# Six-axis arc welding robot arm, floor-mounted

**Who needs it**
- Small fabricators who weld frames and trailers by hand and can't find enough welders.
- Outside cables snag on their fixtures, so the torch cable must not hang beside the forearm.

**What it must do**
- Reach 2 m from the waist axis to the wrist centre. A 1.8 m version must use the same main parts.
- Carry 6 kg at the tool face, torch included. An emergency stop puts 300 N on that face.
- Turn at least ±150° at the waist, ±170° in forearm roll and ±300° in torch twist.
- Move at 150°/s or more at waist, shoulder and elbow; 250, 180 and 450°/s at roll, bend and twist.
- Repeat within ±0.1 mm at the wire tip.
- Weld at 350 A, 60% duty.

**Limits**
- Mass up to 240 kg with wire feeder and torch.
- Base footprint within 550 × 360 mm, sockets included.
- The last 450 mm of the forearm no wider than 210 mm, to pass between clamps.
- Supply: 400 V three-phase, 5 kW. The control cabinet is separate.
- Spatter, smoke and grinding dust. Routine greasing without dismantling.
- ISO 10218-1: the arm holds its load when power fails, and the three main axes have mechanical limits.

**Must fit**
- Floor: four M16 anchors on a 260 mm square, two 12 mm dowels.
- Tool face: six M4 on a 56 mm circle, 70 mm pilot, 40 mm clear bore, 4 mm dowel.

**Business**
- 400 a year.
- Works cost under €19,000, with feeder and torch and without cabinet.
- Maker: a foundry and machine shop. All tooling together may cost €80,000. Two fitters with one hoist assemble each arm.

---

**What the reach costs**

I start at full stretch, because it sets the shoulder. I place the shoulder 150 mm ahead of the waist axis, the elbow 760 mm from it, and the wrist centre 1,100 mm forward of and 190 mm above the elbow. That reaches 150 + 760 + √(1,100² + 190²) = 2,026 mm.

I estimate 29 kg of lower arm at 0.3 m from the shoulder, 29 kg of elbow at 0.8 m, 17 kg of forearm at 1.6 m, and 10 kg of wrist, torch and load at 1.95 m. Together they ask about 770 N·m. A kilogram in the forearm costs the shoulder 16 N·m and one in the base costs nothing. So base, turret and lower arm are ductile iron, and the housings from the elbow forward are A356-T6 aluminium.

**Where the motors go**

The elbow motor could stay at the shoulder and pull through a linkage. That would take its 4.7 kg and the reducer's 5 kg off the elbow, about 72 N·m less at the shoulder. But the rod would limit how far the elbow folds and add two joints with play. I put motor and reducer on the elbow axis and accept the torque.

The wrist motors could sit behind the elbow and drive through nested shafts, but those would fill the forearm, which must carry the torch cable. Two 200 W motors therefore lie crosswise in the fork, 314 and 244 mm behind the wrist. Mounting one straight on the bend axis fails on width: a 112 mm motor outside a prong face at 68 mm ends 180 mm from the middle, against 105 allowed. With belts under the covers, the fork is 188 mm wide.

**Six drives**

I buy the reducers and servo motors; the shop has no business making either at 400 a year. Four motor types serve six axes. Available torque is motor torque × ratio × 0.8, or × 0.6 through a strain wave reducer, capped by the reducer.

- Waist: 8 N·m × 122.5 × 0.8 = 784 N·m. The ratio is a 24:80 spur pair and a hollow 36.75:1 cycloidal reducer, so the motor stands beside the cable hole. Stretched out, the arm has about 130 kg·m²; the 1,950 N·m peak gives 15 rad/s², so full speed could take 0.2 s, though the lower arm can't bear that at every start.
- Shoulder: 8 × 141 × 0.8 = 902 N·m, capped at the reducer's 784. This is the tightest axis. A stop adds 300 N × 1.97 m = 590 N·m from the load and more from the arm's own mass. Slowing a descending 6 kg with 300 N, of which 59 N bears its weight, means about 20 rad/s², and the stretched arm has about 103 kg·m² round the shoulder, so this asks 770 + 103 × 20 = 2,830 N·m, above the 1,960 N·m peak. The stop must be ramped to (1,960 − 770) / 103, about 11.5 rad/s².
- Elbow: 3.2 × 121 × 0.8 = 310 N·m, set to 305, against about 260 from forearm and load.
- Roll: 1.27 × 100 × 0.6 = 76 N·m, against 300 N × 0.2 m = 60 in a stop with the wrist bent square.
- Bend: 0.64 × 140 × 0.6 = 54 N·m, capped at 44. The stop load asks 28 at the tool face, 94 mm from the axis; with the load's centre 200 mm out it asks 60, within the 80 N·m peak.
- Twist: 0.64 × 68 × 0.6 = 26 N·m, set to 19. The 30:1 reducer sits last, at the flange, so it divides the play of the mitre and spur gears before it.

Every motor has a spring-applied brake. The three main axes also meet stops. At the waist, a 32 mm wide dog meets a sleeved 20 mm pin about 170.6° from centre; the pin bends in a crash and is replaced.

**Castings and the tooling budget**

Ten pieces are castings. Sharing €80,000 gives each about €8,000, which buys patterns and core boxes but not die-casting dies. Milling them from solid needs no tooling, but the hollow turret and fork would mostly become chips, and the works cost wouldn't bear it. So they are sand-cast with draft, the hollow ones round cores, then machined mainly on seats, joints and holes. Guards, clamps and shelf are laser-cut and bent, with no dies of their own.

The lower arm stands on one side of the shoulder and elbow, so one set of bolts under each cap releases it. A two-sided arm would be stiffer but needs a second bearing at each end and boxes in the harness. One-sided, it must resist twist: its waist is about 77 × 58 mm with 8 mm walls. At the waist peak, shear in the closed box is 1,950,000 / (2 × 69 × 50 × 8) = 35 MPa. With the inner face left open, the same walls would see 3 × 1,950,000 / (169 × 8²) = 541 MPa. The harness therefore climbs the outside of the box in three clamps. The middle bows backward, leaving room beneath when the arm leans over the work.

The forearm is split. A 155 mm spacer with 6 mm walls joins the roll hub to the fork. Leave it out, and the fork bolts to the hub with shorter screws and a shorter cable tube, whose rear grommet moves into the fork's neck: 150 + 760 + √(945² + 190²) = 1,874 mm, the short version.

**A clear way for cables**

Power, signals, welding current and gas enter at the rear of the base and rise through a 52 mm bore on the waist axis. Rubber grommets guide the cables without gripping them, so 170° of twist spreads over about a metre.

The feeder sits behind the elbow, in line with the roll axis. The 22 mm torch cable runs through a 28 mm acetal tube, inside the 42 mm bore of the roll drive's pipe. The ring between them takes the wrist motors' 5 and 6 mm leads. The cable then passes between the prongs and through the 40 mm flange bore. An endless swivel in the torch takes out roll and twist. A phenolic insulator keeps welding current off the wrist, and an insulating foot does so at the feeder.

**Putting it together**

The waist reducer goes into the turret first. The turret is hoisted onto the base, which stands on an open trestle because the reducer's bolts enter from below. The trestle is anchored to the floor and the base bolted to it before the lower arm goes on, since the outstretched arm would tip them. Shoulder drive and lower arm follow. Elbow and wrist are built on the bench and bolted on whole. The wrist motors slide with their plates, 2 mm either way, to tension the belts. Turret guard and connector plate come last. The heavy parts go on one at a time, so one hoist serves; whether two fitters suffice, a trial build must show.

Threaded grease ports open to the outside, except one at the shoulder and one at the elbow, which lie under the hub caps, each behind a plugged hole. Notches and gauge-pin holes give each axis its zero without a measuring machine.

**Check against the brief**

- Reach: met, 2,026 mm; short version met, 1,874 mm.
- Payload of 6 kg: to be tested. On my estimated masses the shoulder uses about 770 of 784 N·m at full stretch, so long holds there leave little reserve. If the weighed parts ask more, the forearm must be lightened or the shoulder reducer enlarged. The 300 N stop exceeds the shoulder's peak there, so the gentler ramp must be set first, then tested.
- Ranges: met, ±170°, ±190° and ±360° against ±150°, ±170° and ±300°.
- Speeds: set to 171°/s on the main axes and 294, 206 and 520°/s at the wrist. All six motors then turn faster than the 3,000 rpm or so that their rated power and torque imply, from 3,448 rpm at the elbow to 5,893 at the twist. So each is ordered for its top speed: at least 4,100 rpm at waist and shoulder, 3,500 at the elbow, 5,000 at the roll and 6,000 in the fork. To be tested, with the supplier's short-time curves.
- Repeatability: to be tested.
- Welding at 350 A, 60%: torch and socket are bought to that rating; cable heating inside the arm is to be tested.
- Mass: estimated at 210 kg; to be weighed.
- Footprint: met, 487 × 320 mm of 550 × 360. Forearm width: met, 188 mm of 210. Torch cable: met, it runs inside the forearm and then between the prongs.
- Supply: 400 V met. The motors total 6.8 kW, so 5 kW relies on their not all working fully at once. The controller must cap their total draw; to be tested.
- Dust and spatter: seals, gaskets and covers are in place; to be tested.
- Greasing without dismantling: met. At shoulder and elbow a closed cap with three screws would have to come off to reach one port, so each cap has a 20 mm hole over its port, shut by a rubber plug. It passes the key and, at the shoulder, the grease gun; at the elbow, where this port is the outlet, it passes a hose, or old grease would collect under the cap. The other ports are open, and the bend reducer is sealed for life.
- Safety: brakes and stops are in place, but their strength isn't shown. The shoulder motor's order must state a brake of at least 770 / 141 = 5.5 N·m, and the waist pin must be checked for ½ × 130 × 2.98² = 580 J, plus the energy of the motor's spinning rotor; conformity to be tested.
- Floor and tool interfaces: met, with four 18 mm holes for M16 on a 260 mm square and two 12 mm dowel holes; six M4 on 56 mm, 70 mm pilot, 40 mm bore and 4 mm dowel.
- Works cost and tooling: not costed; quotes must be set against €19,000 and €80,000 before release. Sand patterns, shared motors and bought reducers serve them.

Two weak spots remain. Near the lower arm's pockets I estimate 230 MPa at the waist's peak torque, below the iron's 320 MPa yield but above its 150 MPa fatigue limit, so peaks must stay rare. A cracked arm would fall, so the waist drive holds ordinary moves to 850 N·m and keeps the rest for emergency stops: 230 × 850 / 1,950 = 100 MPa, at the price of 0.46 s to full speed. Bending from the shoulder's load comes on top of both figures and is still to be added. The limit is set in the controller before an arm leaves the works. And the fork's near prong, the roll gear case and the fork covers may hide small shrinkage voids; I want the first castings X-rayed there.

design.py (build123d, millimetres) builds the pieces and their assembly, and ends with product, the parts list, where each made piece names the folder of its shop programs. Its other words: bodies: what moves as one, the first standing still; joins: how the copies of a body hold; joints: a tree, each at 0 in the pose drawn; couples: gears, screws, belts and cables; cables: drawn only; order: each copy with the way it comes from, and how far; show: about six seconds of the product at work; stands: false if it is held, hung or bolted down; mounted: what a wall, door or bench holds; yearly: how many are made in a year; spec: the ratings, loads, sizes and flows of such a product; drives: what moves each axis; tools: tool points with their payload. Part 1 of 4:

FILE: design.py
"""Six-axis arc welding robot: 2 m reach, hollow wrist, through-arm torch."""

import math
from bisect import bisect
from functools import cache
from itertools import accumulate
from typing import NamedTuple

from build123d import *


# ---------------------------------------------------------------- ways of giving sizes

AXIS = {"x": Vector(1, 0, 0), "y": Vector(0, 1, 0), "z": Vector(0, 0, 1)}
PITCH = {3: 0.5, 4: 0.7, 5: 0.8, 6: 1.0, 8: 1.25, 10: 1.5, 12: 1.75}
CLEARANCE = {3: 3.4, 4: 4.5, 5: 5.5, 6: 6.6, 8: 9, 10: 11, 12: 13.5}
CAP_HEAD = {3: 5.5, 4: 7, 5: 8.5, 6: 10, 8: 13, 10: 16, 12: 18}
COUNTERBORE = {3: 6, 4: 7.5, 5: 10, 6: 11, 8: 14, 10: 18, 12: 20}
HEX_KEY = {3: 2.5, 4: 3, 5: 4, 6: 5, 8: 6, 10: 8, 12: 10}
FIT, LOOSE_FIT = 0.04, 0.12  # play of a pilot, taken off the spigot: bored and circled seats
TIGHT = 0.012  # a K7 seat, which grips a bearing's outer ring, is this much under size
LEAD = 0.5  # lead-in chamfer
# The mill or the tumbler breaks the cut edges that a hand meets; small hole mouths, pits and ledges are deburred by hand before painting
BREAK = 0.3  # drawn only on the covers' notches
DRAFT = 1.5
NOTCH_WIDE = 4  # takes the zeroing key
CAPTIVE_WASHER = (16, 1.6)  # hardened, under the M8 heads that bear on the forearm's flanges


def spot(axis, level, at=(0, 0)):
    """The point at a level on an axis; at is (y, z), (x, z) or (x, y) across it."""
    u, v = at
    return Vector({"x": (level, u, v), "y": (u, level, v), "z": (u, v, level)}[axis])


def spots(axis, level, places):
    return tuple(spot(axis, level, at) for at in places)


def polar(radius, angle, at=(0, 0)):
    return at[0] + radius * math.cos(math.radians(angle)), at[1] + radius * math.sin(math.radians(angle))


def circle_of(count, pcd, start=0, at=(0, 0)):
    return [polar(pcd / 2, start + k * 360 / count, at) for k in range(count)]


def grid_of(us, vs):
    return [(u, v) for u in us for v in vs]


def oblong(u0, u1, v0, v1, r):
    """A rectangle with round corners, as the circles of an outline."""
    return [(u0 + r, v0 + r, r), (u1 - r, v0 + r, r), (u1 - r, v1 - r, r), (u0 + r, v1 - r, r)]


def corners(*points):
    """A polygon of (u, v, corner radius), anticlockwise, as the circles of an outline."""
    circles = []
    for k, (u, v, r) in enumerate(points):
        here = Vector(u, v)
        back, ahead = ((Vector(p[:2]) - here).normalized() for p in (points[k - 1], points[(k + 1) % len(points)]))
        centre = here + (back + ahead) * (r / back.cross(ahead).length)
        circles.append((centre.X, centre.Y, math.copysign(r, ahead.cross(back).Z)))
    return circles


class Holes(NamedTuple):
    """Like holes: their mouths, the way in, and size. kind: through, flat, countersunk, reamed (through), tapped (through, port)."""

    at: tuple
    way: Vector
    d: float
    depth: float
    kind: str = "through"

    def moved(self, x=0, y=0, z=0):
        return self._replace(at=tuple(p + Vector(x, y, z) for p in self.at))

    def reversed(self):
        return self._replace(at=tuple(p + self.way * self.depth for p in self.at), way=-self.way)

    @property
    def through(self):
        return self.kind not in ("flat", "reamed", "tapped")

    @property
    def drill(self):
        return round(self.d - PITCH[self.d], 1) if "tapped" in self.kind else self.d - 0.2 * ("reamed" in self.kind)

    @property
    def drill_depth(self):
        return self.depth + {"tapped": 2 * PITCH.get(self.d, 0), "reamed": 1.5}.get(self.kind, 0)

    @property
    def thread(self):
        return 11 if self.kind == "tapped port" else self.depth

    def faced(self, d, stock):
        """The spot faces that these holes start from."""
        return Holes(tuple(p - self.way * stock for p in self.at), self.way, d, stock, "flat")


class Screws(NamedTuple):
    """Like screws: the points under their heads, the way they point, and the thickness that they clamp."""

    name: str
    standard: str
    d: int
    length: int
    at: tuple
    way: Vector
    grip: float

    @property
    def clear(self):
        return Holes(self.at, self.way, CLEARANCE[self.d], self.grip, "countersunk" if self.standard == "ISO10642" else "through")

    @property
    def tapped(self):
        depth = math.ceil(self.length - self.grip + 1.5 * PITCH[self.d])
        return Holes(tuple(p + self.way * self.grip for p in self.at), self.way, self.d, depth, "tapped")

    def tapped_through(self, wall):
        return self.tapped._replace(depth=wall, kind="tapped through")

    def sunk(self, depth):
        return self.clear.faced(COUNTERBORE[self.d], depth)


class Dowel(NamedTuple):
    """A pin that stands half in each of two pieces; way points into the one that it is pressed into. In the other it has play, since a pilot centres the two."""

    d: int
    length: int
    at: Vector
    way: Vector
    play: float = 0.2

    def hole(self, side):
        if side < 0:
            return Holes((self.at,), -self.way, self.d + self.play, self.length / 2 + 1, "flat")
        return Holes((self.at,), self.way, self.d, self.length / 2, "reamed")

    def hole_through(self, side, wall):
        return self.hole(side)._replace(depth=wall, kind="through" if side < 0 else "reamed through")


class Pin(NamedTuple):
    """A coiled spring pin across a shaft and its hub; at is its middle."""

    name: str
    d: int
    length: int
    at: Vector
    way: Vector

    def hole(self, across):
        return Holes((self.at - self.way * across / 2,), self.way, self.d, across)


class Groove(NamedTuple):
    """A groove round a shaft: the diameter of its floor, and its levels."""

    d: float
    start: float
    end: float


class Notch(NamedTuple):
    """A zero mark in a rim, from the face at start: with the joint as drawn, a key drops into it and its mate on the next link."""

    axis: str
    angle: float
    floor: float
    start: float
    end: float
    at: tuple = (0, 0)

    @property
    def path(self):
        return [polar(self.floor + out, self.angle, self.at) for out in (14, NOTCH_WIDE / 2)]


class Shaft(NamedTuple):
    shaft: int
    key: int


class Lead(NamedTuple):
    """A cable: its diameter, its place in a grommet and, if it goes on up the arm, its place across the clamps."""

    d: int
    at: tuple
    lane: float = 0


class Round(NamedTuple):
    """A turned shape: from start along its axis, the steps (diameter, to) of its outside and of its bore."""

    axis: str
    start: float
    outside: tuple
    inside: tuple = ()
    lead: float = LEAD

    @property
    def end(self):
        return self.outside[-1][1]

    def line(self, bore=False):
        """(diameter, level) from start to end, with a lead-in on every edge that stands out."""
        steps, out = (self.inside, -1) if bore else (self.outside, 1)
        points, level = [], self.start
        for k, (d, to) in enumerate(steps):
            first = k == 0 or (d - steps[k - 1][0]) * out > 2 * self.lead
            last = to == self.end if k == len(steps) - 1 else (d - steps[k + 1][0]) * out > 2 * self.lead
            eased = d - 2 * self.lead * out
            points += [(eased, level), (d, level + self.lead)] if first else [(d, level)]
            points += [(d, to - self.lead), (eased, to)] if last else [(d, to)]
            level = to
        return points


class Gear(NamedTuple):
    module: float
    teeth: int
    start: float
    end: float
    shift: float = 0

    @property
    def tip(self):
        return self.module * (self.teeth + 2 + 2 * self.shift)

    @property
    def backlash(self):
        return 0.06 * self.module


class Motor(NamedTuple):
    """An AC servo motor; a speed in its rating is the top speed, and body, brake and length are measured back from its flange."""

    name: str
    rating: str
    frame: int
    pilot: int
    pcd: int
    screw: int
    flange: int
    body: int
    brake: int
    length: int
    cap: int
    shaft: int
    reach: int
    key: int
    grams: int
    plug_side: int = -1


class Unit(NamedTuple):
    """A bearing or lip seal: bore, outside, width."""

    bore: float
    d: float
    width: float


X, Y, Z = AXIS.values()

# ---------------------------------------------------------------- skeleton

SHOULDER_X, SHOULDER_Z = 150, 460
ARM_LENGTH = 760
ROLL_Z = 190  # roll axis above the elbow axis
FOREARM_LENGTH = 1100
TORCH_TURN = 45

FLOOR = Location()
SHOULDER = Location((SHOULDER_X, 0, SHOULDER_Z))
ELBOW = SHOULDER * Location((0, 0, ARM_LENGTH))
ROLL = ELBOW * Location((0, 0, ROLL_Z))
WRIST = ROLL * Location((FOREARM_LENGTH, 0, 0))
TOOL = WRIST * Location((0, 0, 0), (0, 0, TORCH_TURN))

LARGE_MOTOR = Motor("Large motor", "2.5 kW 8 Nm 4100 rpm 400 V", 130, 110, 145, 8, 14, 128, 166, 216, 96, 22, 55, 6, 9800, 1)  # on J1 its plugs point back, away from the arm's sweep
ELBOW_MOTOR = Motor("Elbow motor", "1 kW 3.2 Nm 3500 rpm 400 V", 100, 95, 115, 8, 12, 118, 156, 198, 88, 19, 45, 6, 4700)
ROLL_MOTOR = Motor("Roll motor", "400 W 1.27 Nm 5000 rpm 400 V", 60, 50, 70, 4, 6, 72, 104, 135, 44, 14, 30, 5, 1700)
WRIST_MOTOR = Motor("Wrist motor", "200 W 0.64 Nm 6000 rpm 400 V", 60, 50, 70, 4, 6, 50, 82, 112, 44, 14, 30, 5, 1300)
SEALED_MOTORS = LARGE_MOTOR, ELBOW_MOTOR, ROLL_MOTOR  # their shafts stand in grease: each has a shaft seal and an O-ring in its flange
KEY_RISE = {3: 1.2, 5: 2.0, 6: 2.5}  # DIN 6885 key above its shaft
PLUG_THREAD, PLUG_GRIP, PLUG_D, PLUG_OUT = 17, 6, 21, 40  # M17 x 1 motor plugs; the 60 mm motors have flying leads

# ---------------------------------------------------------------- harness

WELDING_CABLE, POWER_TRUNK, SIGNAL_TRUNK, GAS_HOSE = TRUNKS = Lead(16, polar(16, 225), -16), Lead(14, polar(17, 295), -1), Lead(11, polar(18.5, 86), 11.5), Lead(6, polar(21, 47), 20)
MOTOR_LEADS = {"J1": (Lead(9, polar(19.5, 164)), Lead(6, polar(21, 126))), "J2": (Lead(9, polar(19.5, 345)), Lead(6, polar(21, 18))),  # power, encoder
               "J5": (Lead(6, polar(30, -10)), Lead(5, polar(30, -40))), "J6": (Lead(6, polar(30, -110)), Lead(5, polar(30, -140)))}
RUBBER_THICK, GROMMET_GRIP, GROMMET_SLIT = 12, 2, 0.3  # a grommet is larger than its bore by the grip
GROMMET_NIP, GROMMET_PLAY = 0.5, 1  # holes that hold a cable are smaller by the nip; those that let it turn and slide, larger by the play

# ---------------------------------------------------------------- base

FOOT, FOOT_THICK = 320, 20
FOOT_RELIEF, FOOT_PADS = 4, (40, 25)  # the foot stands on four corner pads, which begin this far from the middle
DRUM_D, DRUM_TOP, DRUM_WALL = 312, 185, 11
BOX_BACK, BOX_FRONT, BOX_HALF, BOX_TOP, BOX_WALL, NECK_HALF = -298, -235, 150, 148, 9, 60
BOX_MOUTH = oblong(-126, 126, 28, 126, 12)
DECK_LOW, DECK_TOP, J1_SEAT = 100, 122, 118
NECK_END, NECK_Z = -160, 52  # the harness passes from the neck into the drum here
DATUM_PAD = oblong(150, 166, -23, 23, 3)
# J1's stop: a soft steel pin in a polyurethane sleeve meets the turret's dog just past 170 degrees; in a crash it bends, and is changed
STOP_AT, STOP_BOSS_D, STOP_LOW, STOP_SEAT, STOP_TOP = (-178, 0), 40, 122, 150, 184
STOP_PIN_D, STOP_PIN_LONG, STOP_SLEEVE_D = 20, 60, 26
STOP_HOLE = Holes(spots("z", STOP_SEAT, [STOP_AT]), -Z, STOP_PIN_D, STOP_SEAT - STOP_LOW, "reamed through")
BASE_EYES = Holes(spots("z", 0, grid_of((-200,), (-120, 120))), Z, 12, FOOT_THICK - 2, "tapped through")  # with the two in the turret's ears, for M12 lifting eyes
ANCHOR_HOLES = Holes(spots("z", FOOT_THICK, grid_of((-130, 130), (-130, 130))), -Z, 18, FOOT_THICK)  # for M16 anchors
ANCHOR_SEATS = ANCHOR_HOLES._replace(d=32, depth=2, kind="flat")
ANCHOR_DOWELS = Holes(spots("z", 0, [(145, -95), (145, 95)]), Z, 12, 12, "reamed")

# Connector plate, and all that it carries
PANEL_THICK = 3
PANEL_FACE = BOX_BACK - PANEL_THICK
PANEL = oblong(-144, 144, 10, 143, 6)
PANEL_SCREWS = Screws("Panel screw", "ISO7380", 5, 12, spots("x", PANEL_FACE, grid_of((-110, 0, 110), (19, 135))), X, PANEL_THICK)
SOCKETS = {"Power socket": ((-34, 62), 50), "Signal socket": ((25, 52), 32), "Welding socket": ((24, 100), 32), "Gas coupling": ((-16, 108), 12), "Battery holder": ((-88, 78), 25)}  # place, thread
SOCKET_OUT, SOCKET_IN, SOCKET_PLAY, BATTERY_IN, NUT_THICK = 20, 22, 0.4, 50, 5
BOARD_AT, BOARD_SIZE, BOARD_THICK, BOARD_STAND = (88, 78), (56, 76), 1.6, 8
BOARD_PLUGS = {"battery": (-12, 0), "spare": (-12, 20), "encoders": (0, -24)}
BOARD_HOLES = grid_of((-23, 23), (-33, 33))
BOARD_POSTS = [(BOARD_AT[0] + u, BOARD_AT[1] + v) for u, v in BOARD_HOLES]
BOARD_X = PANEL_FACE + BOARD_STAND
BOARD_SCREWS = Screws("Board screw", "ISO7045", 3, 6, spots("x", BOARD_X + BOARD_THICK, BOARD_POSTS), -X, BOARD_THICK)
STANDOFF_D = 4.2
# Earth: a screw in a boss of the base, and a stud in the plate, each on bare metal
EARTH_SEAT, EARTH_AT, EARTH_STUD_AT, EARTH_STUD_LONG = -254, (-64, 112), (-76, 114), 10
LUG_THICK, LUG_LONG, LUG_BARREL = 1, 18, 6
EARTH_SCREW = Screws("Earth screw", "ISO4762", 6, 10, spots("x", EARTH_SEAT - LUG_THICK, [EARTH_AT]), X, LUG_THICK)
EARTH_STUD_HOLE = Holes(spots("x", PANEL_FACE, [EARTH_STUD_AT]), X, EARTH_SCREW.d, PANEL_THICK, "reamed through")

# ---------------------------------------------------------------- J1, waist

J1_RATIO, J1_CARRIER_D, J1_PILOT, J1_CASE_D = 36.75, 170, 200, 250
J1_FLANGE, J1_FACE, J1_TOP, J1_INPUT_TOP = 148, 174, 190, 222
J1_GEAR = Gear(2, 80, J1_INPUT_TOP, 238)
J1_PINION = Gear(2, 24, 219, 241)
J1_MOTOR_ANGLE, J1_MOTOR_Z = 155, 300
J1_MOTOR_AT = polar(J1_GEAR.module * (J1_GEAR.teeth + J1_PINION.teeth) / 2, J1_MOTOR_ANGLE)
J1_SEAT_EDGE = 36  # from the axis to the step beside the motor
# The bearing is pressed onto the centre gear on the bench, and the gear's screws go in beside it; its outer ring floats in an H7 seat, into which it slides with the reducer
J1_BEARING, J1_BEARING_Z, J1_BEARING_FLOAT = Unit(80, 100, 10), 246, 1
J1_BEARING_SEAT_END = J1_BEARING_Z + J1_BEARING.width + J1_BEARING_FLOAT
J1_SEAL, J1_SEAL_Z = Unit(60, 75, 8), 259
WELL_D, WELL_GROMMET_Z = 68, 286  # the harness leaves the turret here
J1_CARRIER_BORE = 64
J1_GEAR_PILOT = 72
J1_GEAR_BLANK = Round("z", J1_GEAR.start, ((J1_GEAR.tip, J1_GEAR.end), (86, J1_BEARING_Z), (J1_BEARING.bore, J1_BEARING_Z + J1_BEARING.width)), ((J1_GEAR_PILOT, 227), (64, J1_BEARING_Z + J1_BEARING.width)))
J1_PINION_BLANK = Round("z", J1_PINION.start, ((J1_PINION.tip, J1_PINION.end), (42, 288)), ((LARGE_MOTOR.shaft, 288),))
J1_PIPE = Round("z", DECK_LOW - 6, ((100, DECK_LOW), (WELL_D - FIT, DECK_LOW + 8), (J1_CARRIER_BORE - 0.2, 134), (J1_SEAL.bore, 272)), ((52, 272),), 1)
J1_PIPE_GROOVE = Groove(60, 124, 127.3)  # for the O-ring that keeps the reducer's grease out of the base
J1_CARRIER_SCREWS = Screws("J1 carrier screw", "ISO4762", 12, 40, spots("z", DECK_LOW, circle_of(8, 132, 22.5)), Z, J1_SEAT - DECK_LOW)
J1_CASE_SCREWS = Screws("J1 case screw", "ISO4762", 10, 45, spots("z", J1_FLANGE, circle_of(12, 226, 15)), Z, J1_FACE - J1_FLANGE)
J1_GEAR_SCREWS = Screws("J1 gear screw", "ISO4762", 6, 25, spots("z", J1_GEAR.end, circle_of(6, 116)), -Z, J1_GEAR.end - J1_GEAR.start)
J1_PIPE_SCREWS = Screws("J1 pipe screw", "ISO4762", 5, 14, spots("z", J1_PIPE.start, circle_of(4, 86, 45)), Z, DECK_LOW - J1_PIPE.start)
J1_MOTOR_SCREWS = Screws("J1 motor screw", "ISO4762", 8, 25, spots("z", J1_MOTOR_Z + LARGE_MOTOR.flange, circle_of(4, LARGE_MOTOR.pcd, J1_MOTOR_ANGLE + 45, J1_MOTOR_AT)), -Z, LARGE_MOTOR.flange)
J1_DOWEL = Dowel(8, 20, spot("z", J1_SEAT, (66, 0)), -Z)
J1_DRAIN_AT, J1_DRAIN_Z, J1_DRAIN_RING = (0, 73), 109, (12, 1.5)  # the grease way down through the carrier, and out through the deck
J1_DRAIN = Holes(spots("z", J1_SEAT, [J1_DRAIN_AT]), -Z, 10, J1_SEAT - J1_DRAIN_Z + 4, "flat")
J1_MARKS = Notch("z", 90, 151, DRUM_TOP, DRUM_TOP - 6), Notch("z", 90, 151, 187, 195)  # base, turret

# ---------------------------------------------------------------- turret; rows are z, x0, x1, y0, y1, fullness

TURRET_RIM = [(0, J1_FACE), (280, J1_FACE), (281, 187), (310, 189.5), (310, 212), (296, 219), (0, 219)]
TURRET_CONE = [(205, -151, 151, -151, 151, 2), (224, -148, 149, -148, 148, 2), (255, -132, 142, -136, 135, 2), (290, -90, 132, -118, 105, 2.1), (320, -40, 124, -104, 70, 2.3), (345, 28, 118, -92, 45, 2.6), (365, 70, 113, -84, 26, 3)]
TURRET_TOWER = [(205, -148, 0, -30, 95, (2.2, 3)), (240, -166, 6, -40, 118, (2.4, 3)), (272, -176, 10, -45, 132, (2.5, 3)), (J1_MOTOR_Z, -176, 10, -45, 132, (2.5, 3))]
TURRET_LEG = [(205, 20, 152, -25, 74, 7), (257, 24, 174, -25, 73, 7), (320, 40, 199, -25, 71, 7), (372, 52, 220, -25, 69, 7), (394, 55, 229, -24.5, 54, 7), (416, 58, 237, -24, 27, 7), (440, 62, 243, -23, 24, 7)]
TURRET_WALL, TURRET_ROOF, TURRET_BOSS_D = 12, 280, 120
CHEEK_D, CHEEK_NEAR = 204, -25
DOG = corners((161, 158, 4), (186, 158, 4), (188, 255, 4), (140, 255, 4), (140, 194, 3), (161, 191, 3))
DOG_HALF, DOG_FOOT = 16, 160
EAR, EAR_TIP = oblong(96, 128, 211, 235, 6), 187
EAR_EYES = Holes(spots("z", 211, grid_of((112,), (-168, 168))), Z, 12, 24, "tapped through")
GUARD_Y, GUARD_THICK = -172, 3
GUARD_BOSSES = [(-105, 232), (-15, 232)]
GUARD = corners((-150, 195, 6), (44, 195, 0), (18, 284, 0), (1, 303, 4), (-22, 278, 20), (-65, 272, 20), (-128, 272, 3), (-129, 281, 2), (-175, 281, 3), (-176, 259, 10))
GUARD_BEND, GUARD_LIP = (GUARD[1][:2], GUARD[2][:2]), (20, 20, 46)  # the front edge is folded in; the lip's width at its foot, a quarter up, and at its top
GUARD_SCREWS = Screws("Turret guard screw", "ISO7380", 8, 16, spots("y", GUARD_Y - GUARD_THICK, GUARD_BOSSES), Y, GUARD_THICK)
BUFFER_D, BUFFER_HIGH, BUFFER_THREAD, BUFFER_STUD = 22, 14, 12, 14
EAR_BUFFER = Holes(spots("z", 213, [(112, 140)]), Z, BUFFER_THREAD, 22, "tapped through")  # meets a stop block, where a cell needs less of J1's range

# ---------------------------------------------------------------- J2 and J3; the levels are y


class Cycloidal(NamedTuple):
    """A coaxial cycloidal reducer; its case flange, the black ring, lies from ring to seat."""

    ratio: int
    d: float
    pilot: float
    output_d: float
    input_d: float
    face: float
    ring: float
    seat: float
    back: float
    motor: float
    grams: int


J2 = Cycloidal(141, 190, 156, 136, 38, -64, -58, -28, 2, 28, 9300)
J3 = Cycloidal(121, 145, 118, 102, 32, -78, -72, -39, -14, 45, 5000)
J2_AT = (SHOULDER_X, SHOULDER_Z)
J2_RANGE, J3_RANGE = (-90, 155), (-150, 85)
# J2's stops: a buffer on the arm's inner face meets a lug of the turret 1.5 degrees past each end of the range
J2_STOP_RADIUS, J2_STOP_ANGLE, J2_STOP_SEAT, J2_LUG_TIP, J2_LUG_BACK = 118, 110, -50, -47, 20
J2_LUGS = [[(*polar(J2_STOP_RADIUS, J2_STOP_ANGLE - end - math.copysign(past, end), J2_AT), r) for past, r in ((13, 14), (26, 16))] for end in J2_RANGE]
J2_BUFFER = Holes(spots("y", J2_STOP_SEAT, [polar(J2_STOP_RADIUS, J2_STOP_ANGLE)]), -Y, BUFFER_THREAD, BUFFER_STUD + 3, "tapped")
# Zeroing: with J2 and J3 as drawn, a gauge pin goes through the floor of each pocket of the arm into the next link
J2_ZERO_AT, J3_ZERO_AT = (-72, 100), (-18, -96)
J2_ZERO_LUG = [(SHOULDER_X + J2_ZERO_AT[0] * part, SHOULDER_Z + J2_ZERO_AT[1] * part, r) for part, r in ((1, 12), (0.75, 16))]
J2_ZERO_HOLE = Holes(spots("y", CHEEK_NEAR, [J2_ZERO_LUG[0][:2]]), Y, 8, 16, "reamed")
J3_ZERO_HOLE = Holes(spots("y", -35, [J3_ZERO_AT]), Y, 6, 12, "reamed")
HUB_RING = (24, 2)  # the O-ring round the grease way in each output's face
J2_SEAT_EDGE = SHOULDER_Z - 67  # the step under the motor
J2_CASE_SCREWS = Screws("J2 case screw", "ISO4762", 8, 35, spots("y", J2.ring + 9, circle_of(12, 173, 15)), Y, J2.seat - J2.ring - 9)
J2_MOTOR_SCREWS = Screws("J2 motor screw", "ISO4762", 8, 25, spots("y", J2.motor + LARGE_MOTOR.flange, circle_of(4, LARGE_MOTOR.pcd, 45)), -Y, LARGE_MOTOR.flange)
J3_CASE_SCREWS = Screws("J3 case screw", "ISO4762", 6, 40, spots("y", J3.ring + 7, circle_of(12, 131, 15)), Y, J3.seat - J3.ring - 7)
J3_MOTOR_SCREWS = Screws("J3 motor screw", "ISO4762", 8, 25, spots("y", J3.motor + ELBOW_MOTOR.flange, circle_of(4, ELBOW_MOTOR.pcd, 45)), -Y, ELBOW_MOTOR.flange)

# ---------------------------------------------------------------- lower arm, about the shoulder axis; rows as for the turret

ARM_PARTING, ARM_WALL = -88, 8
ARM_ROWS = [(10, -80, 80, -96, -63, 6), (60, -86, 71, -100, -63, 6), (105, -97, 46, -107, -63, 6), (155, -101, 8, -115, -63, 6), (210, -102, -18, -120, -63, 6), (305, -102, -25, -121, -63, 6),
            (495, -103, -26, -121, -63, 6), (578, -99, -18, -121, -65, 6), (650, -82, 4, -119, -70, 6), (715, -63, 42, -115, -76, 6), (752, -58, 58, -113, -77, 6)]
ARM_ROOM = (176, 604)  # beyond these levels the arm is solid round its two pockets
ARM_MIDDLE = -64  # x of the straight part


class Hub(NamedTuple):
    """An end of the lower arm; outer, floor and inner are y."""

    z: float
    d: float
    outer: float
    floor: float
    inner: float
    pocket: float
    cap: float


LOW_HUB = Hub(0, 174, -99, -85, -60, 120, 146)
TOP_HUB = Hub(ARM_LENGTH, 132, -117, -102, -74, 92, 114)
CAP_THICK = 4
CAP_RECESS_AT, CAP_RECESS_D, CAP_RECESS_DEEP = polar(54, 30), 44, 2  # in the elbow cap
CAP_HOLE_D = 20  # over the grease port in each hub: passes the key, and the grease gun or a hose
CAP_PLUG = Round("z", -2.5, ((26, 0), (CAP_HOLE_D + 0.5, 8)))  # its head bears on the cap
LOW_POCKET = [(-68, 104, 16), (16, 96, 8), (-42, 128, 26), (-70, 124, 17)]
TOP_POCKET = [(-60, 646, 12), (-32, 640, 13), (0, 686, 8), (-50, 686, 8)]
LOW_POCKET_FLOOR, TOP_POCKET_FLOOR = -80, ARM_PARTING
CORE_NECKS = (oblong(-64, -36, -96, -81, 6), 140, ARM_ROOM[0] + 2), (oblong(-62, -34, -104, -89, 6), ARM_ROOM[1] - 2, 645)  # the core goes on into each pocket
CORE_WINDOW = oblong(ARM_MIDDLE - 16, ARM_MIDDLE + 16, 350, 390, 15)  # carries the core; under the arm guard, in a thicker wall
ARM_PADS = (270, 475)
ARM_LUG = [(-23, 653, 5), (-10, 653, 5), (-10, 675, 5), (-52, 688, 10)]  # meets an elbow buffer 3 to 5 degrees past each end of J3's range
ARM_LUG_TIP = -43
ARM_ZERO_HOLES = (Holes(spots("y", -63, [J2_ZERO_AT]), -Y, J2_ZERO_HOLE.d, -63 - LOW_POCKET_FLOOR, "reamed through"),
                  Holes(spots("y", ARM_LUG_TIP, [J3_ZERO_AT]), -Y, J3_ZERO_HOLE.d, ARM_LUG_TIP - TOP_POCKET_FLOOR, "reamed through").moved(z=ARM_LENGTH))
SADDLE_Z, SADDLE_HALF, SADDLE_TOP, SADDLE_FOOT, SADDLE_PAD_Y, SADDLE_THICK = 370, 40, -170, -98, -116, 3
SADDLE_CHEEK = [(SADDLE_TOP - 5, -30), (-152, -30), (-134, -48), (-112, -53), (SADDLE_FOOT, -53)]  # y, and z from the middle
SADDLE_SCREWS = [Screws(name, "ISO7380", 5, 8, spots("x", ARM_MIDDLE - side * (SADDLE_HALF + SADDLE_THICK), [(-106, SADDLE_Z + z) for z in (-38, 38)]), X * side, SADDLE_THICK)
                 for name, side in (("Arm guard back screw", 1), ("Arm guard front screw", -1))]
# The harness climbs the inner face in three clamps, so that the arm stays a closed box against J1's torque
CLAMP_Z, CLAMP_Y, CLAMP_THICK, CLAMP_WIDE, CLAMP_ROOM, CLAMP_HALF, CLAMP_HOLE = (200, SADDLE_Z, 580), -62, 1.5, 18, (52, 18), 40, 34
CUSHION_SQUEEZE = 0.5
CLAMP_SCREWS = Screws("Clamp screw", "ISO7380", 4, 8, spots("y", CLAMP_Y + CLAMP_THICK, grid_of((ARM_MIDDLE - CLAMP_HOLE, ARM_MIDDLE + CLAMP_HOLE), CLAMP_Z)), -Y, CLAMP_THICK)
# Under the hub caps
J2_HUB_SCREWS = Screws("J2 hub screw", "ISO4762", 10, 40, spots("y", LOW_HUB.floor, circle_of(10, 100)), Y, J2.face - LOW_HUB.floor)
J3_HUB_SCREWS = Screws("J3 hub screw", "ISO4762", 8, 40, spots("y", TOP_HUB.floor, circle_of(8, 76, 22.5)), Y, J3.face - TOP_HUB.floor)
J2_DOWEL = Dowel(8, 20, spot("y", J2.face, (0, 34)), -Y)
J3_DOWEL = Dowel(6, 16, spot("y", J3.face, (0, 26)), -Y)
J2_CAP_SCREWS = Screws("Shoulder cap screw", "ISO10642", 4, 12, spots("y", LOW_HUB.outer - CAP_THICK, circle_of(3, 132, 30)), Y, CAP_THICK)
J3_CAP_SCREWS = Screws("Elbow cap screw", "ISO10642", 4, 12, spots("y", TOP_HUB.outer - CAP_THICK, circle_of(3, 102, 90)), Y, CAP_THICK)

# ---------------------------------------------------------------- elbow, about the elbow axis

ELBOW_BOSS_D = 162
GREASE_ROOM = (132, -8, 22)  # diameter and levels of the cored room between reducer and motor
ELBOW_BEAM = [(-80, -10, 80, -27, 30, 3.5), (-40, 40, 120, -31, 33, 3.5), (20, 120, 180, -33, 34, 3.5), (80, 180, 240, -35, 36, 3.5), (122, 214, 276, -37, 38, 3.5)]
ELBOW_WEB = corners((20, -60, 10), (110, -30, 10), (258, 122, 6), (112, 124, 10), (92, 97, 18), (-48, 97, 10), (-50, 20, 10))
ELBOW_WEB_Y = (-21, 14)
BEAM_WALL, BEAM_WINDOW = 9, [(122, -8, 11), (192, 62, 11)]  # on the far side
ELBOW_POCKET = corners((134, 66, 7), (152, 66, 7), (196, 112, 7), (118, 112, 7))
ELBOW_BUFFERS = Holes(spots("y", J3.seat, [(33, 82), (103, 6)]), Y, BUFFER_THREAD, BUFFER_STUD + 3, "tapped")
ELBOW_EARTH_AT = (-32, 87)  # on bare metal, on the far side of the web
ELBOW_EARTH_SCREW = EARTH_SCREW._replace(name="Elbow earth screw", at=spots("y", ELBOW_WEB_Y[1] + LUG_THICK, [ELBOW_EARTH_AT]), way=-Y)
DRAIN_BOSS = oblong(-31, -5, -108, -66, 6)
SHELF_BOSSES, SHELF_HALF, SHELF_THICK, SHELF_TOP = [(-142, 86), (-106, 64)], 36, 3, 126
SHELF_WEB = [(-142, 86, 12), (-106, 64, 12), (-50, 30, 12), (-40, 84, 12)]
SHELF_CHEEKS = {side: [(-190, SHELF_TOP), (-190, 92), *foot, (-70, 104), (40, 104), (40, SHELF_TOP)] for side, foot in ((-1, [(-136, 34), (-96, 40)]), (1, [(-154, 55), (-90, 55)]))}
SHELF_SCREWS = [Screws(name, "ISO7380", 6, 16, spots("y", -side * (SHELF_HALF + SHELF_THICK), SHELF_BOSSES), Y * side, SHELF_THICK) for name, side in (("Shelf near screw", 1), ("Shelf far screw", -1))]
FEEDER_FOOT, FEEDER_FOOT_TOP = oblong(-142, -6, -30, 30, 6), 144  # insulating; the screws end blind in it, 9 short of the housing
FEEDER_SCREWS = Screws("Feeder screw", "ISO4762", 6, 12, spots("z", SHELF_TOP - SHELF_THICK, grid_of((-128, -20), (-18, 18))), Z, SHELF_THICK)
PLUG_BOX = oblong(-172, -94, 58, 116, 6)  # on the far cheek
PLUG_BOX_Y = (SHELF_HALF + SHELF_THICK + 5, 102)
GLAND_LONG = 14
GLANDS = {  # cord grips: place on the box, the way out, and size across flats (M12, M20, M25)
    **{name: (Vector(-94, y, z), X, 15) for name, (y, z) in zip(("J4 power", "J4 encoder", "J5 power", "J5 encoder", "J6 power", "J6 encoder"), ((54, 70), (54, 88), (92, 88), (92, 70), (73, 88), (73, 70)))},
    **{name: (Vector(x, PLUG_BOX_Y[1], z), Y, 15) for name, (x, z) in (("J3 power", (-108, 94)), ("J3 encoder", (-130, 94)), ("earth", (-108, 72)))},
    "feeder": (Vector(-110, 80, 116), Z, 15), "power trunk": (Vector(-150, 64, 58), -Z, 29), "signal trunk": (Vector(-120, 84, 58), -Z, 24),
}
PLUG_BOX_SCREWS = Screws("Plug box screw", "ISO4762", 3, 10, spots("y", PLUG_BOX_Y[0] + 2, [(-180, 104), (-86, 104)]), -Y, 7)

# ---------------------------------------------------------------- J4, about the roll axis

BARREL_D, BARREL_BACK, BARREL_FRONT, LOBE_FRONT = 166, 210, 280, 225
GEAR_CASE = [(88, -109, 52, -54, 64, 3.6), (100, -111, 68, -60, 79, 3.4), (130, -113, 86, -62, 88, 3.2), (170, -114, 94, -63, 91, 3.2), (BARREL_BACK, -115, 98, -64, 93, 3.2)]  # x, y0, y1, z0, z1, fullness
GEAR_CASE_BEAK = [(36, -92, -52, -50, -40, 3), (55, -96, -48, -68, -36, 3), (76, -99, -45, -82, -33, 3.4), (130, -104, -44, -83, -30, 3.4), (BARREL_BACK, -108, -42, -85, -28, 3.4)]
GEAR_CASE_WALL, MOTOR_WELL = 6, oblong(-102, 36, -34, 34, 10)
J4_RATIO, J4_PILOT, J4_FLANGE_D, J4_OUTPUT_D = 50, 112, 138, 108
J4_MOTOR_X, J4_WALL, J4_BACK, J4_SEAT, J4_FLANGE, J4_FACE = 166, 181, 206, 240, 254, 268
J4_GEAR, J4_PINION = Gear(1, 92, 187, 199), Gear(1, 46, 186, 200)
J4_MOTOR_AT = (-J4_GEAR.module * (J4_GEAR.teeth + J4_PINION.teeth) / 2, 0)
J4_CHAMBER = [(*J4_MOTOR_AT, 28), (0, 0, 51)]
J4_FRONT_SEAL, J4_PIPE_SEAL = Unit(120, 140, 8), Unit(45, 58, 7)
J4_GEAR_PILOT = 54
J4_GEAR_BLANK = Round("x", J4_GEAR.start, ((J4_GEAR.tip, J4_GEAR.end),), ((J4_GEAR_PILOT, J4_GEAR.end),))
J4_PINION_BLANK = Round("x", 173, ((30, J4_PINION.start), (J4_PINION.tip, J4_PINION.end)), ((ROLL_MOTOR.shaft, J4_PINION.end),))
FLANGE_D, FLANGE_THICK, FLANGE_PCD, TUBE_D, TUBE_BORE, SPIGOT_D, SPIGOT_LONG = 150, 12, 130, 100, 88, 94, 4
HUB_FRONT, SPACER_FRONT, FLANGE_FILLET = 293, 448, 4
TAPPED_FLANGE = 17  # the spacer's front flange gives the fork's screws two diameters of thread
ROLL_HUB = Round("x", J4_FACE - 3, ((J4_FRONT_SEAL.bore, HUB_FRONT - FLANGE_THICK), (FLANGE_D, HUB_FRONT)), ((J4_OUTPUT_D, J4_FACE), (47, HUB_FRONT - 11), (SPIGOT_D, HUB_FRONT)))
J4_PIPE = Round("x", 160, ((J4_PIPE_SEAL.bore, J4_FACE + 1), (47.04, HUB_FRONT - 11), (52, HUB_FRONT - 7)), ((42, HUB_FRONT - 7),), 0.4)
TORCH_TUBE = Round("x", 150, ((28, 720),), ((24, 720),), 0)  # the torch cable slides in it, apart from the wrist motors' leads
SPACER_GROMMET_X = 410
SPACER = Round("x", HUB_FRONT - SPIGOT_LONG, ((SPIGOT_D - FIT, HUB_FRONT), (FLANGE_D, HUB_FRONT + FLANGE_THICK), (TUBE_D, SPACER_FRONT - TAPPED_FLANGE), (FLANGE_D, SPACER_FRONT)), ((TUBE_BORE, SPACER_FRONT - SPIGOT_LONG - 1), (SPIGOT_D, SPACER_FRONT)), 1)
J4_CASE_SCREWS = Screws("J4 case screw", "ISO4762", 5, 25, spots("x", J4_FLANGE, circle_of(8, 126, 22.5)), -X, J4_FLANGE - J4_SEAT)
J4_HUB_SCREWS = Screws("J4 hub screw", "ISO4762", 6, 25, spots("x", HUB_FRONT - 11, circle_of(8, 72)), -X, HUB_FRONT - 11 - J4_FACE)
J4_GEAR_SCREWS = Screws("J4 gear screw", "ISO4762", 4, 14, spots("x", J4_GEAR.start + 4, circle_of(6, 68)), X, J4_GEAR.end - J4_GEAR.start - 4)
J4_MOTOR_SCREWS = Screws("J4 motor screw", "ISO4762", 4, 12, spots("x", J4_MOTOR_X - ROLL_MOTOR.flange, circle_of(4, ROLL_MOTOR.pcd, 45, J4_MOTOR_AT)), X, ROLL_MOTOR.flange)
GEAR_CASE_SCREWS = Screws("Gear case screw", "ISO4762", 6, 25, spots("x", LOBE_FRONT - 2, [(-102, -20), (-102, 22), (-64, 66), (46, 78), (87, -24)]), -X, LOBE_FRONT - 2 - BARREL_BACK)
SPACER_SCREWS = Screws("Spacer screw", "DIN6900", 8, 25, spots("x", HUB_FRONT + FLANGE_THICK, circle_of(8, FLANGE_PCD)), -X, FLANGE_THICK)
FORK_SCREWS = Screws("Fork screw", "DIN6900", 8, 30, spots("x", SPACER_FRONT + FLANGE_THICK, circle_of(8, FLANGE_PCD)), -X, FLANGE_THICK)
SPACER_DOWEL = Dowel(6, 12, spot("x", HUB_FRONT, polar(FLANGE_PCD / 2, 22.5)), -X)
FORK_DOWEL = Dowel(6, 12, spot("x", SPACER_FRONT, polar(FLANGE_PCD / 2, 22.5)), -X)
J4_MARKS = Notch("x", -22.5, 73, BARREL_FRONT, BARREL_FRONT - 4, (0, ROLL_Z)), Notch("x", -22.5, 73, HUB_FRONT, HUB_FRONT - FLANGE_THICK)  # elbow housing, roll hub

# ---------------------------------------------------------------- fork, about the wrist centre

FORK_BACK = SPACER_FRONT - FOREARM_LENGTH
FORK_SIDE, PRONG_INNER = 68, 58
FORK_FLANGE = Round("x", FORK_BACK - SPIGOT_LONG, ((SPIGOT_D - LOOSE_FIT, FORK_BACK), (FLANGE_D, FORK_BACK + FLANGE_THICK)), lead=1)
FORK_OUTLINE = [(-365, -5, 8), (-332, -2, 11), (-260, -89, -100), (0, 0, 58), (-236, -1, 100), (-328, 55, 45)]
ROOT_D, ROOT_BACK, ROOT_FRONT = 144, -392, -238
ARCH = corners((-368, -80, 0), (-200, -80, 0), (-200, 14, 0), (-226, 14, 0), (-328, -20, 60))  # the root is cut away along this
FORK_GAP = corners((-190, -46, 20), (-125, -46, 20), (-105, -PRONG_INNER, 20), (85, -PRONG_INNER, 3), (85, PRONG_INNER, 3), (-105, PRONG_INNER, 20), (-125, 46, 20), (-190, 46, 20), (-192, 0, 0))
ROOT_ROOM, ROOT_ROOM_HALF, ROOT_RECESS = corners((-381, -40, 8), (-355, -40, 8), (-355, 43, 6), (-381, 43, 8)), 46, (114, -383, -372)
# Between its sides the motors' window widens to an even wall, which parts it from the open bore
BAY_RECESS, BAY_HALF = corners((-365, 50, 5), (-340, 50, 0), (-340, 22, 0), (-199, 22, 6), (-199, 86, 6), (-230, 92, 20), (-365, 92, 35)), 50
FORK_POCKET, FORK_POCKET_FLOOR = corners((-186, 8, 6), (-132, 2, 6), (-132, 65, 6), (-186, 76, 6)), 53  # under the covers
FORK_GROMMET_X = -410
GASKET_THICK, GASKET_GAP = 1, 0.8
COVER_FACE, COVER_PARTING, COVER_WALL, COVER_BOSS, COVER_NOTCH, COVER_SEAT, COVER_SCREW_IN = 94, 91, 4, 12, 8, 78, 5
COVER_NEAR = [(-329, 94), (-231, 92), (-130, 75), (-33, 59), (50, -14), (-39, -45), (-157, -9), (-259, 15), (-344, -9), (-368, 18)]  # the screws stand inside the edge, next to these
# Motors, belts and gears in the fork and wrist
WRIST_MOTOR_Z, J5_MOTOR_X, J6_MOTOR_X = 54, -314, -244
MOTORS_X = (J5_MOTOR_X + J6_MOTOR_X) / 2
MOTOR_WINDOW_HALF = 32
MOTOR_WINDOW = oblong(MOTORS_X - 69, MOTORS_X + 69, WRIST_MOTOR_Z - MOTOR_WINDOW_HALF, WRIST_MOTOR_Z + MOTOR_WINDOW_HALF, 4)
TUNNEL_TOP, LEAD_HOLE_Y, LEAD_HOLE = 15, 39, oblong(-18, 18, -9, 9, 8)
PLATE_THICK, PLATE_SLIDE, PLATE_SLOT_WIDE = 4, 2, 6
WRIST_MOTOR_Y = 58  # a boss of the plate sets the motor back, so that its shaft ends under the cover
PLATE_SLOTS = grid_of((MOTORS_X - 78, MOTORS_X + 78), (WRIST_MOTOR_Z - 10, WRIST_MOTOR_Z + 10))
MOTOR_PLATE = [(MOTORS_X + u, WRIST_MOTOR_Z + v, 5) for u, v in ((-80, -10), (-64, -25), (64, -25), (80, -10), (80, 10), (64, 25), (-64, 25), (-80, 10))]
BELT_PITCH, BELT_WIDE, BELT_BACK, BELT_Y = 5, 9, 1.5, 76  # HTD 5M
GROOVE_D, GROOVE_DEEP, PITCH_RISE = 3.2, 2.2, 0.57
MOTOR_TEETH, J5_TEETH, J6_TEETH = 20, 35, 20
PULLEY_END = 87.5
J5_RATIO, J5_FLANGE_D, J5_PILOT, J5_OUTPUT_D, J5_BOSS_D = 80, 94, 76, 70, 98
J5_OUTER, J5_SEAT, J5_BOSS, J5_FACE, J5_RIM = -FORK_SIDE, -61, -48, -32, -36
J5_SHAFT = Shaft(9, 3)
SUPPORT_BEARING, INPUT_BEARING, INPUT_BEARING_Y = Unit(70, 90, 10), Unit(8, 22, 11), 61
J5_CASE_SCREWS = Screws("J5 case screw", "ISO4762", 4, 14, spots("y", J5_OUTER, circle_of(8, 85, 22.5)), Y, J5_SEAT - J5_OUTER)
PLATE_SCREWS = [Screws(name, "ISO7380", 5, 12, spots("y", -side * (FORK_SIDE + PLATE_THICK), PLATE_SLOTS), Y * side, PLATE_THICK) for name, side in (("J5 plate screw", 1), ("J6 plate screw", -1))]
WRIST_MOTOR_SCREWS = [Screws(name, "ISO4762", 4, 14, spots("y", side * (WRIST_MOTOR_Y - WRIST_MOTOR.flange), circle_of(4, WRIST_MOTOR.pcd, 45, (x, WRIST_MOTOR_Z))), Y * side, WRIST_MOTOR.flange)
                      for name, side, x in (("J5 motor screw", -1, J5_MOTOR_X), ("J6 motor screw", 1, J6_MOTOR_X))]

# ---------------------------------------------------------------- wrist body and J6, about the wrist centre

WRIST_HALF, WRIST_LOW, WRIST_DECK, WRIST_EARS, WRIST_GAP = 55, -82, -45, -68, 21
NEAR_CHEEK, FAR_CHEEK = (47, J5_RIM), (50, WRIST_HALF)  # radius, outer face
# Mitre gears and a spur pair drive a hollow strain wave reducer at the flange, which divides their play and their load by its ratio
J6_RATIO, J6_CASE_D, J6_NOSE_D, J6_OUTPUT_D, J6_SLEEVE_D = 30, 93, 76, 66, 48
J6_FACE, J6_BACK = -85, -63
J6_GEAR, J6_PINION = Gear(0.8, 68, -61, -55), Gear(0.8, 30, -62, -55)
TRANSFER_Y = J6_GEAR.module * (J6_GEAR.teeth + J6_PINION.teeth) / 2
BEVEL_MODULE, BEVEL_TEETH, BEVEL_FACE, BEVEL_BORE, BEVEL_BACK, BEVEL_PIN, BEVEL_PLAY = 1, 20, 5, 8, 20, 16, 0.04  # back and pin: from the apex; play: a flank
BEVEL_ROOM_D, BEVEL_ROOM_Y, GEAR_ROOM_D, GEAR_ROOM_TOP, PINION_ROOM_D = 40, 26, 86, -52, 26.6
J6_TOP_SEAL, OPENING_TOP = Unit(42, 52, 4), WRIST_DECK + 0.5
# The transfer shaft is built up on the bench and slides in whole: its bevel wheel passes both seats. The lower bearing locates it;
# the upper one is kept from creeping in its seat by a medium-strength retaining compound, which a puller parts
LOW_BEARING, TOP_BEARING, TOP_BEARING_Z, SHAFT_WAY_TOP = Unit(12, 24, 6), Unit(8, 22, 7), -28, -12
CLIP_Z, TOP_SEAT_D = GEAR_ROOM_TOP + LOW_BEARING.width, TOP_BEARING.d + FIT / 2
CLIP_GROOVE = Groove(11.5, CLIP_Z, CLIP_Z + 1.1)  # DIN 471 12 x 1: hands the bevel wheel's thrust to the lower bearing and its keeper
KEEPER_THICK, KEEPER_D, KEEPER_BORE, KEEPER_EARS = 1.5, 25.6, 20, [(x, -5.7, 4.2) for x in (-17, 17)]
HOLLOW_D, FLANGE_FACE, RETAINER_LOW = 40, -94, -89
TOOL_PILOT, FLANGE_TUBE_D = 70, J6_TOP_SEAL.bore  # the flange's tube shields the torch cable from the wave generator
J6_OUTPUT_BORE, J6_OUTPUT_BACK = 46, -72  # centres the flange; before that, a tubular anvil goes through it and backs the wave generator while the gear is pressed on
FLANGE_RING = (J6_OUTPUT_BORE, 1.5)  # the O-ring between tool flange and reducer
TOOL_FLANGE = Round("z", FLANGE_FACE, ((TOOL_PILOT, J6_FACE), (J6_OUTPUT_BORE - FIT, J6_OUTPUT_BACK - 2), (FLANGE_TUBE_D - FIT, -46)), ((HOLLOW_D, -46),), 0.3)
J6_GEAR_BLANK = Round("z", J6_GEAR.start, ((J6_GEAR.tip, J6_GEAR.end),), ((J6_SLEEVE_D - 0.04, J6_GEAR.end),), 0.3)
TRANSFER_SHAFT = Round("z", J6_PINION.start, ((J6_PINION.tip, J6_PINION.end), (15, GEAR_ROOM_TOP), (LOW_BEARING.bore, TOP_BEARING_Z), (TOP_BEARING.bore, -8)), (), 0.3)
TRUNNION = Round("y", WRIST_HALF - 3, ((BEVEL_ROOM_D - FIT, WRIST_HALF), (SUPPORT_BEARING.bore, FORK_SIDE), (75, FORK_SIDE + 2), (30, 74)), ((36, 58), (INPUT_BEARING.d - TIGHT, INPUT_BEARING_Y + INPUT_BEARING.width), (18, 74)), 0.4)
INPUT_SHAFT = Round("y", TRANSFER_Y + 8, ((BEVEL_BORE - FIT / 2, TRANSFER_Y + BEVEL_BACK), (11, INPUT_BEARING_Y), (INPUT_BEARING.bore, PULLEY_END)), (), 0.3)
WHEEL_PIN = Pin("Bevel wheel pin", 3, 16, spot("z", -BEVEL_PIN), -Y)
PINION_PIN = Pin("Bevel pinion pin", 3, 16, spot("y", TRANSFER_Y + BEVEL_PIN), X)
PULLEY_PIN = Pin("J6 pulley pin", 3, 20, spot("y", 81), X)
J5_DOWEL = Dowel(4, 10, spot("y", J5_FACE, (0, 30)), Y)
J5_MARKS = Notch("y", 45, 56, FORK_SIDE, PRONG_INNER), Notch("y", 45, 47.5, WRIST_HALF, WRIST_HALF - 6)  # fork, wrist body
J6_MARKS = Notch("z", 90, 52, RETAINER_LOW, RETAINER_LOW + 4), Notch("z", 90 - TORCH_TURN, 52, -90, FLANGE_FACE)  # retainer, insulator
J5_OUTPUT_SCREWS = Screws("J5 output screw", "ISO4762", 4, 16, spots("y", -23.5, [polar(30, a) for a in (0, 45, 135, 180, 225, 315)]), -Y, -23.5 - J5_FACE)  # the dowel lies above, the transfer shaft below
ACCESS_HOLES = J5_OUTPUT_SCREWS.sunk(WRIST_HALF - J5_OUTPUT_SCREWS.at[0].Y)  # those screws go in through the far cheek
TRUNNION_SCREWS = Screws("Trunnion screw", "ISO4762", 4, 16, spots("y", 65, [polar(28, a) for a in (22.5, 157.5, 202.5, 337.5)]), -Y, 65 - WRIST_HALF)
KEEPER_SCREWS = Screws("Keeper screw", "ISO7380", 3, 8, spots("z", GEAR_ROOM_TOP - KEEPER_THICK, [(x, TRANSFER_Y + y) for x, y, _ in KEEPER_EARS]), Z, KEEPER_THICK)
J6_CASE_SCREWS = Screws("J6 case screw", "ISO4762", 3, 10, spots("z", RETAINER_LOW + 3.5, circle_of(8, 85, 22.5)), Z, WRIST_LOW - RETAINER_LOW - 3.5)
J6_FLANGE_SCREWS = Screws("J6 flange screw", "ISO4762", 4, 12, spots("z", FLANGE_FACE + 4.5, circle_of(6, 56, 30)), Z, J6_FACE - FLANGE_FACE - 4.5)

RETAINER_SCREWS = Screws("Retainer screw", "ISO4762", 5, 16, spots("z", RETAINER_LOW, grid_of((-45, 45), (-45, 45))), Z, WRIST_LOW - RETAINER_LOW)

# ---------------------------------------------------------------- torch

INSULATOR = Round("z", -105, ((108, -90),), ((HOLLOW_D, FLANGE_FACE), (TOOL_PILOT + 0.1, -90)), 1)
INSULATOR_SCREWS = Screws("Insulator screw", "ISO4762", 4, 12, spots("z", -99, circle_of(6, 56)), Z, FLANGE_FACE + 99)
TOOL_DOWEL = Dowel(4, 10, spot("z", FLANGE_FACE, polar(28, 15)), Z)
SENSOR_D, SENSOR_FLANGE, SENSOR_LOW, BOOT_LOW, NECK_TOP, NECK_BEND_Z = 88, -111, -155, -209, -266, -306
NECK_D, NECK_ANGLE, NECK_RADIUS = 18, 22, 60
SENSOR_SCREWS = Screws("Sensor screw", "ISO4762", 4, 14, spots("z", SENSOR_FLANGE, circle_of(6, 97, 10)), Z, INSULATOR.start - SENSOR_FLANGE)
SENSOR_FLUTES = Holes(SENSOR_SCREWS.at, -Z, 11, 18, "flat")
SENSOR_LAMP = Holes(spots("z", -146, [polar(SENSOR_D / 2, -38)]), -Vector(polar(1, -38)), 8, 4, "flat")
TORCH_CLAMP_HOLE = Holes(spots("z", -216, [polar(22.5, -45)]), -Vector(polar(1, -45)), 6, 6, "flat")
# A spigot centres the torch on the insulator, and a dowel clocks it; its screws go into headed brass inserts
SENSOR_SPIGOT, SWIVEL_D, SWIVEL_COLLAR = 4, 30, (-135, -125)
SENSOR_DOWEL = Dowel(4, 10, spot("z", INSULATOR.start, polar(44, 100)), Z, 0.03)
INSERT = Round("z", 0, ((6, 9), (7.3, 10.5)), ((SENSOR_SCREWS.d, 10.5),), 0.2)
INSERT_HOLES = Holes(tuple(p + Z * SENSOR_SCREWS.grip for p in SENSOR_SCREWS.at), Z, *INSERT.outside[0], "reamed through").reversed()
INSERT_SEATS = INSERT_HOLES.faced(7.5, INSULATOR.end - INSULATOR.start - INSERT_HOLES.depth)

# Grease ports, each shut by an M8 plug with thread sealant
# Each gear chamber is filled at its lowest port with the others open, until new grease comes out
# The joint faces of gear case, roll hub, trunnion and retainer go together with flange sealant, which isn't drawn
BASE_PORTS = [Holes(spots("y", 155, [(0, J1_DRAIN_Z)]), -Y, 8, 155 - J1_DRAIN_AT[1], "tapped port")]
TURRET_PORTS = [Holes(spots("y", 148, [(0, 240)]), -Y, 8, 24, "tapped port"), Holes(spots("z", SHOULDER_Z + CHEEK_D / 2 - 2, [(SHOULDER_X, 13)]), -Z, 8, 47, "tapped port"),
                Holes(spots("y", 68, [(140, 345)]), -Y, 8, 11, "tapped through")]
ARM_PORTS = [Holes(spots("y", hub.floor, [(0, hub.z)]), Y, 8, reducer.face - hub.floor, "tapped port") for hub, reducer in ((LOW_HUB, J2), (TOP_HUB, J3))]
ELBOW_PORTS = [Holes(spots("z", -106, [(-18, 0)]), Z, 8, 65, "tapped port"), Holes(spots("z", ROLL_Z + 87, [(262, 0)]), -Z, 8, 18, "tapped port")]
GEAR_CASE_PORTS = [Holes(spots("y", 94, [(193, 0)]), -Y, 8, 46, "tapped port"), Holes(spots("z", 89, [(193, -24)]), -Z, 8, 47, "tapped port")]
WRIST_PORTS = [Holes(spots("z", FAR_CHEEK[0] - 2, [(0, 39)]), -Z, 8, 30, "tapped port"), Holes(spots("y", WRIST_HALF, [(26, -57.5)]), -Y, 8, 24, "tapped port")]
PORTS = [*BASE_PORTS, *TURRET_PORTS, *ARM_PORTS, *ELBOW_PORTS, *GEAR_CASE_PORTS, *WRIST_PORTS]
PORT_FACE = (13, 5)

# ================================================================ features


def across(axis, level, at=(0, 0)):
    """The plane square to an axis at a level, with the coordinates of spot()."""
    return Plane(spot(axis, level, at), x_dir=spot(axis, 0, (1, 0)), z_dir=-Y if axis == "y" else AXIS[axis])


def outline(circles, grow=0):
    """The face inside a line that runs anticlockwise round circles (u, v, r); a negative r is a hollow."""
    circles = [(u, v, r + grow) for u, v, r in circles]
    normals = [math.degrees(math.atan2(b[1] - a[1], b[0] - a[0]) - math.acos((a[2] - b[2]) / math.dist(a[:2], b[:2]))) for a, b in zip(circles, circles[1:] + circles[:1])]
    edges = []
    for k, (*centre, r) in enumerate(circles):
        come, go, (*after, r_after) = normals[k - 1], normals[k], circles[(k + 1) % len(circles)]
        turn = (go - come) % 360 if r > 0 else -((come - go) % 360)
        if r:
            edges.append(Edge.make_three_point_arc(*(polar(r, come + turn * part, centre) for part in (0, 0.5, 1))))
        edges.append(Edge.make_line(polar(r, go, centre), polar(r_after, go, after)))
    return Face(Wire(edges))


def disc(d, at=(0, 0)):
    return Face(Wire.make_circle(d / 2, Plane(at)))


def polygon(points):
    return Face(Wire.make_polygon([tuple(p) for p in points]))


def slab(axis, shape, start, end, draft=0, grow=0, mode=Mode.ADD):
    """An outline's circles, or a face, extruded from start to end; with draft it narrows toward the end."""
    if draft:
        less = abs(end - start) * math.tan(math.radians(draft))
        return add(Solid.make_loft([(across(axis, level) * outline(shape, g)).outer_wire() for level, g in ((start, grow), (end, grow - less))], ruled=True), mode=mode)
    face = outline(shape, grow) if isinstance(shape, list) else shape
    return extrude(across(axis, start) * face, amount=end - start, dir=AXIS[axis], mode=mode)


def spun(axis, points, at=(0, 0), mode=Mode.ADD):
    """A section of (diameter, level) points, revolved."""
    section = Face(Wire.make_polygon([spot(axis, level, (at[0], at[1] + d / 2)) for d, level in points]))
    return revolve(section, Axis(spot(axis, 0, at), AXIS[axis]), mode=mode)


def boss(axis, d, start, end, at=(0, 0), draft=0, mode=Mode.ADD):
    return spun(axis, [(0, start), (d, start), (d - 2 * abs(end - start) * math.tan(math.radians(draft)), end), (0, end)], at, mode)


def bore(axis, d, start, end, at=(0, 0), lead=0):
    """A round seat from its mouth at start, with a lead-in if wanted."""
    step = math.copysign(lead, end - start)
    mouth = [(d + 2 * lead, start), (d, start + step)] if lead else [(d, start)]
    return spun(axis, [(0, start), *mouth, (d, end), (0, end)], at, Mode.SUBTRACT)


def turned(shape, mode=Mode.ADD):
    floor = shape.inside[-1][1] if shape.inside else shape.start
    hollow = [(0, shape.end), (0, floor)] * (floor < shape.end) + shape.line(bore=True)[::-1]
    return spun(shape.axis, shape.line() + hollow, mode=mode)


def drill(*sets):
    """Cuts each set of Holes; threads are plain, at their major diameter."""
    for holes in sets:
        r, core = holes.d / 2, holes.drill / 2
        side = [(r, 0), (r, holes.thread)]
        if holes.kind == "countersunk":
            head = 1.12 * {v: k for k, v in CLEARANCE.items()}[holes.d]
            side = [(head, 0), (r, head - r), (r, holes.depth)]
        if holes.drill_depth > holes.thread:
            side += [(core, holes.thread), (core, holes.drill_depth)]
        tip = holes.drill_depth + core * math.tan(math.radians(20)) * (holes.kind in ("tapped", "reamed"))
        cutter = Solid.revolve(Face(Wire.make_polygon([(u, 0, v) for u, v in [(0, 0), *side, (0, tip)]])), 360, Axis.Z)
        add([Plane(p, z_dir=holes.way).location * cutter for p in holes.at], mode=Mode.SUBTRACT)


def rounded_section(x, y0, y1, z0, z1, n, mid, slope):
    """A full, rounded section across X: n is 2 for an ellipse, 6 nearly square. Both halves lean in from mid, for draft."""
    y, half, edges = (y0 + y1) / 2, (y1 - y0) / 2, []
    for high, power in zip((z1 - mid, z0 - mid), n):
        lean = min(slope * abs(high), 0.6 * half)
        turns = [k * math.pi / 400 for k in range(401)]
        rise = [abs(math.sin(t)) ** (2 / power) if 0 < k < 400 else 0 for k, t in enumerate(turns)]
        fine = [Vector(x, y + (half - lean * r) * math.copysign(abs(math.cos(t)) ** (2 / power), math.cos(t)), mid + high * r) for t, r in zip(turns, rise)]
        run = [0, *accumulate((b - a).length for a, b in zip(fine, fine[1:]))]
        marks = [(bisect(run, s := run[-1] * k / 16) - 1, s) for k in range(1, 16)]
        points = [fine[0], *(fine[i] + (fine[i + 1] - fine[i]) * ((s - run[i]) / (run[i + 1] - run[i])) for i, s in marks), fine[-1]]
        ways = [Vector(0, -lean, way * high).normalized() * (run[-1] / 16) for way in (1, -1)]
        edges.append(Edge.make_spline(points, ways, parameters=list(range(17)), scale=False))
    return Wire(edges)
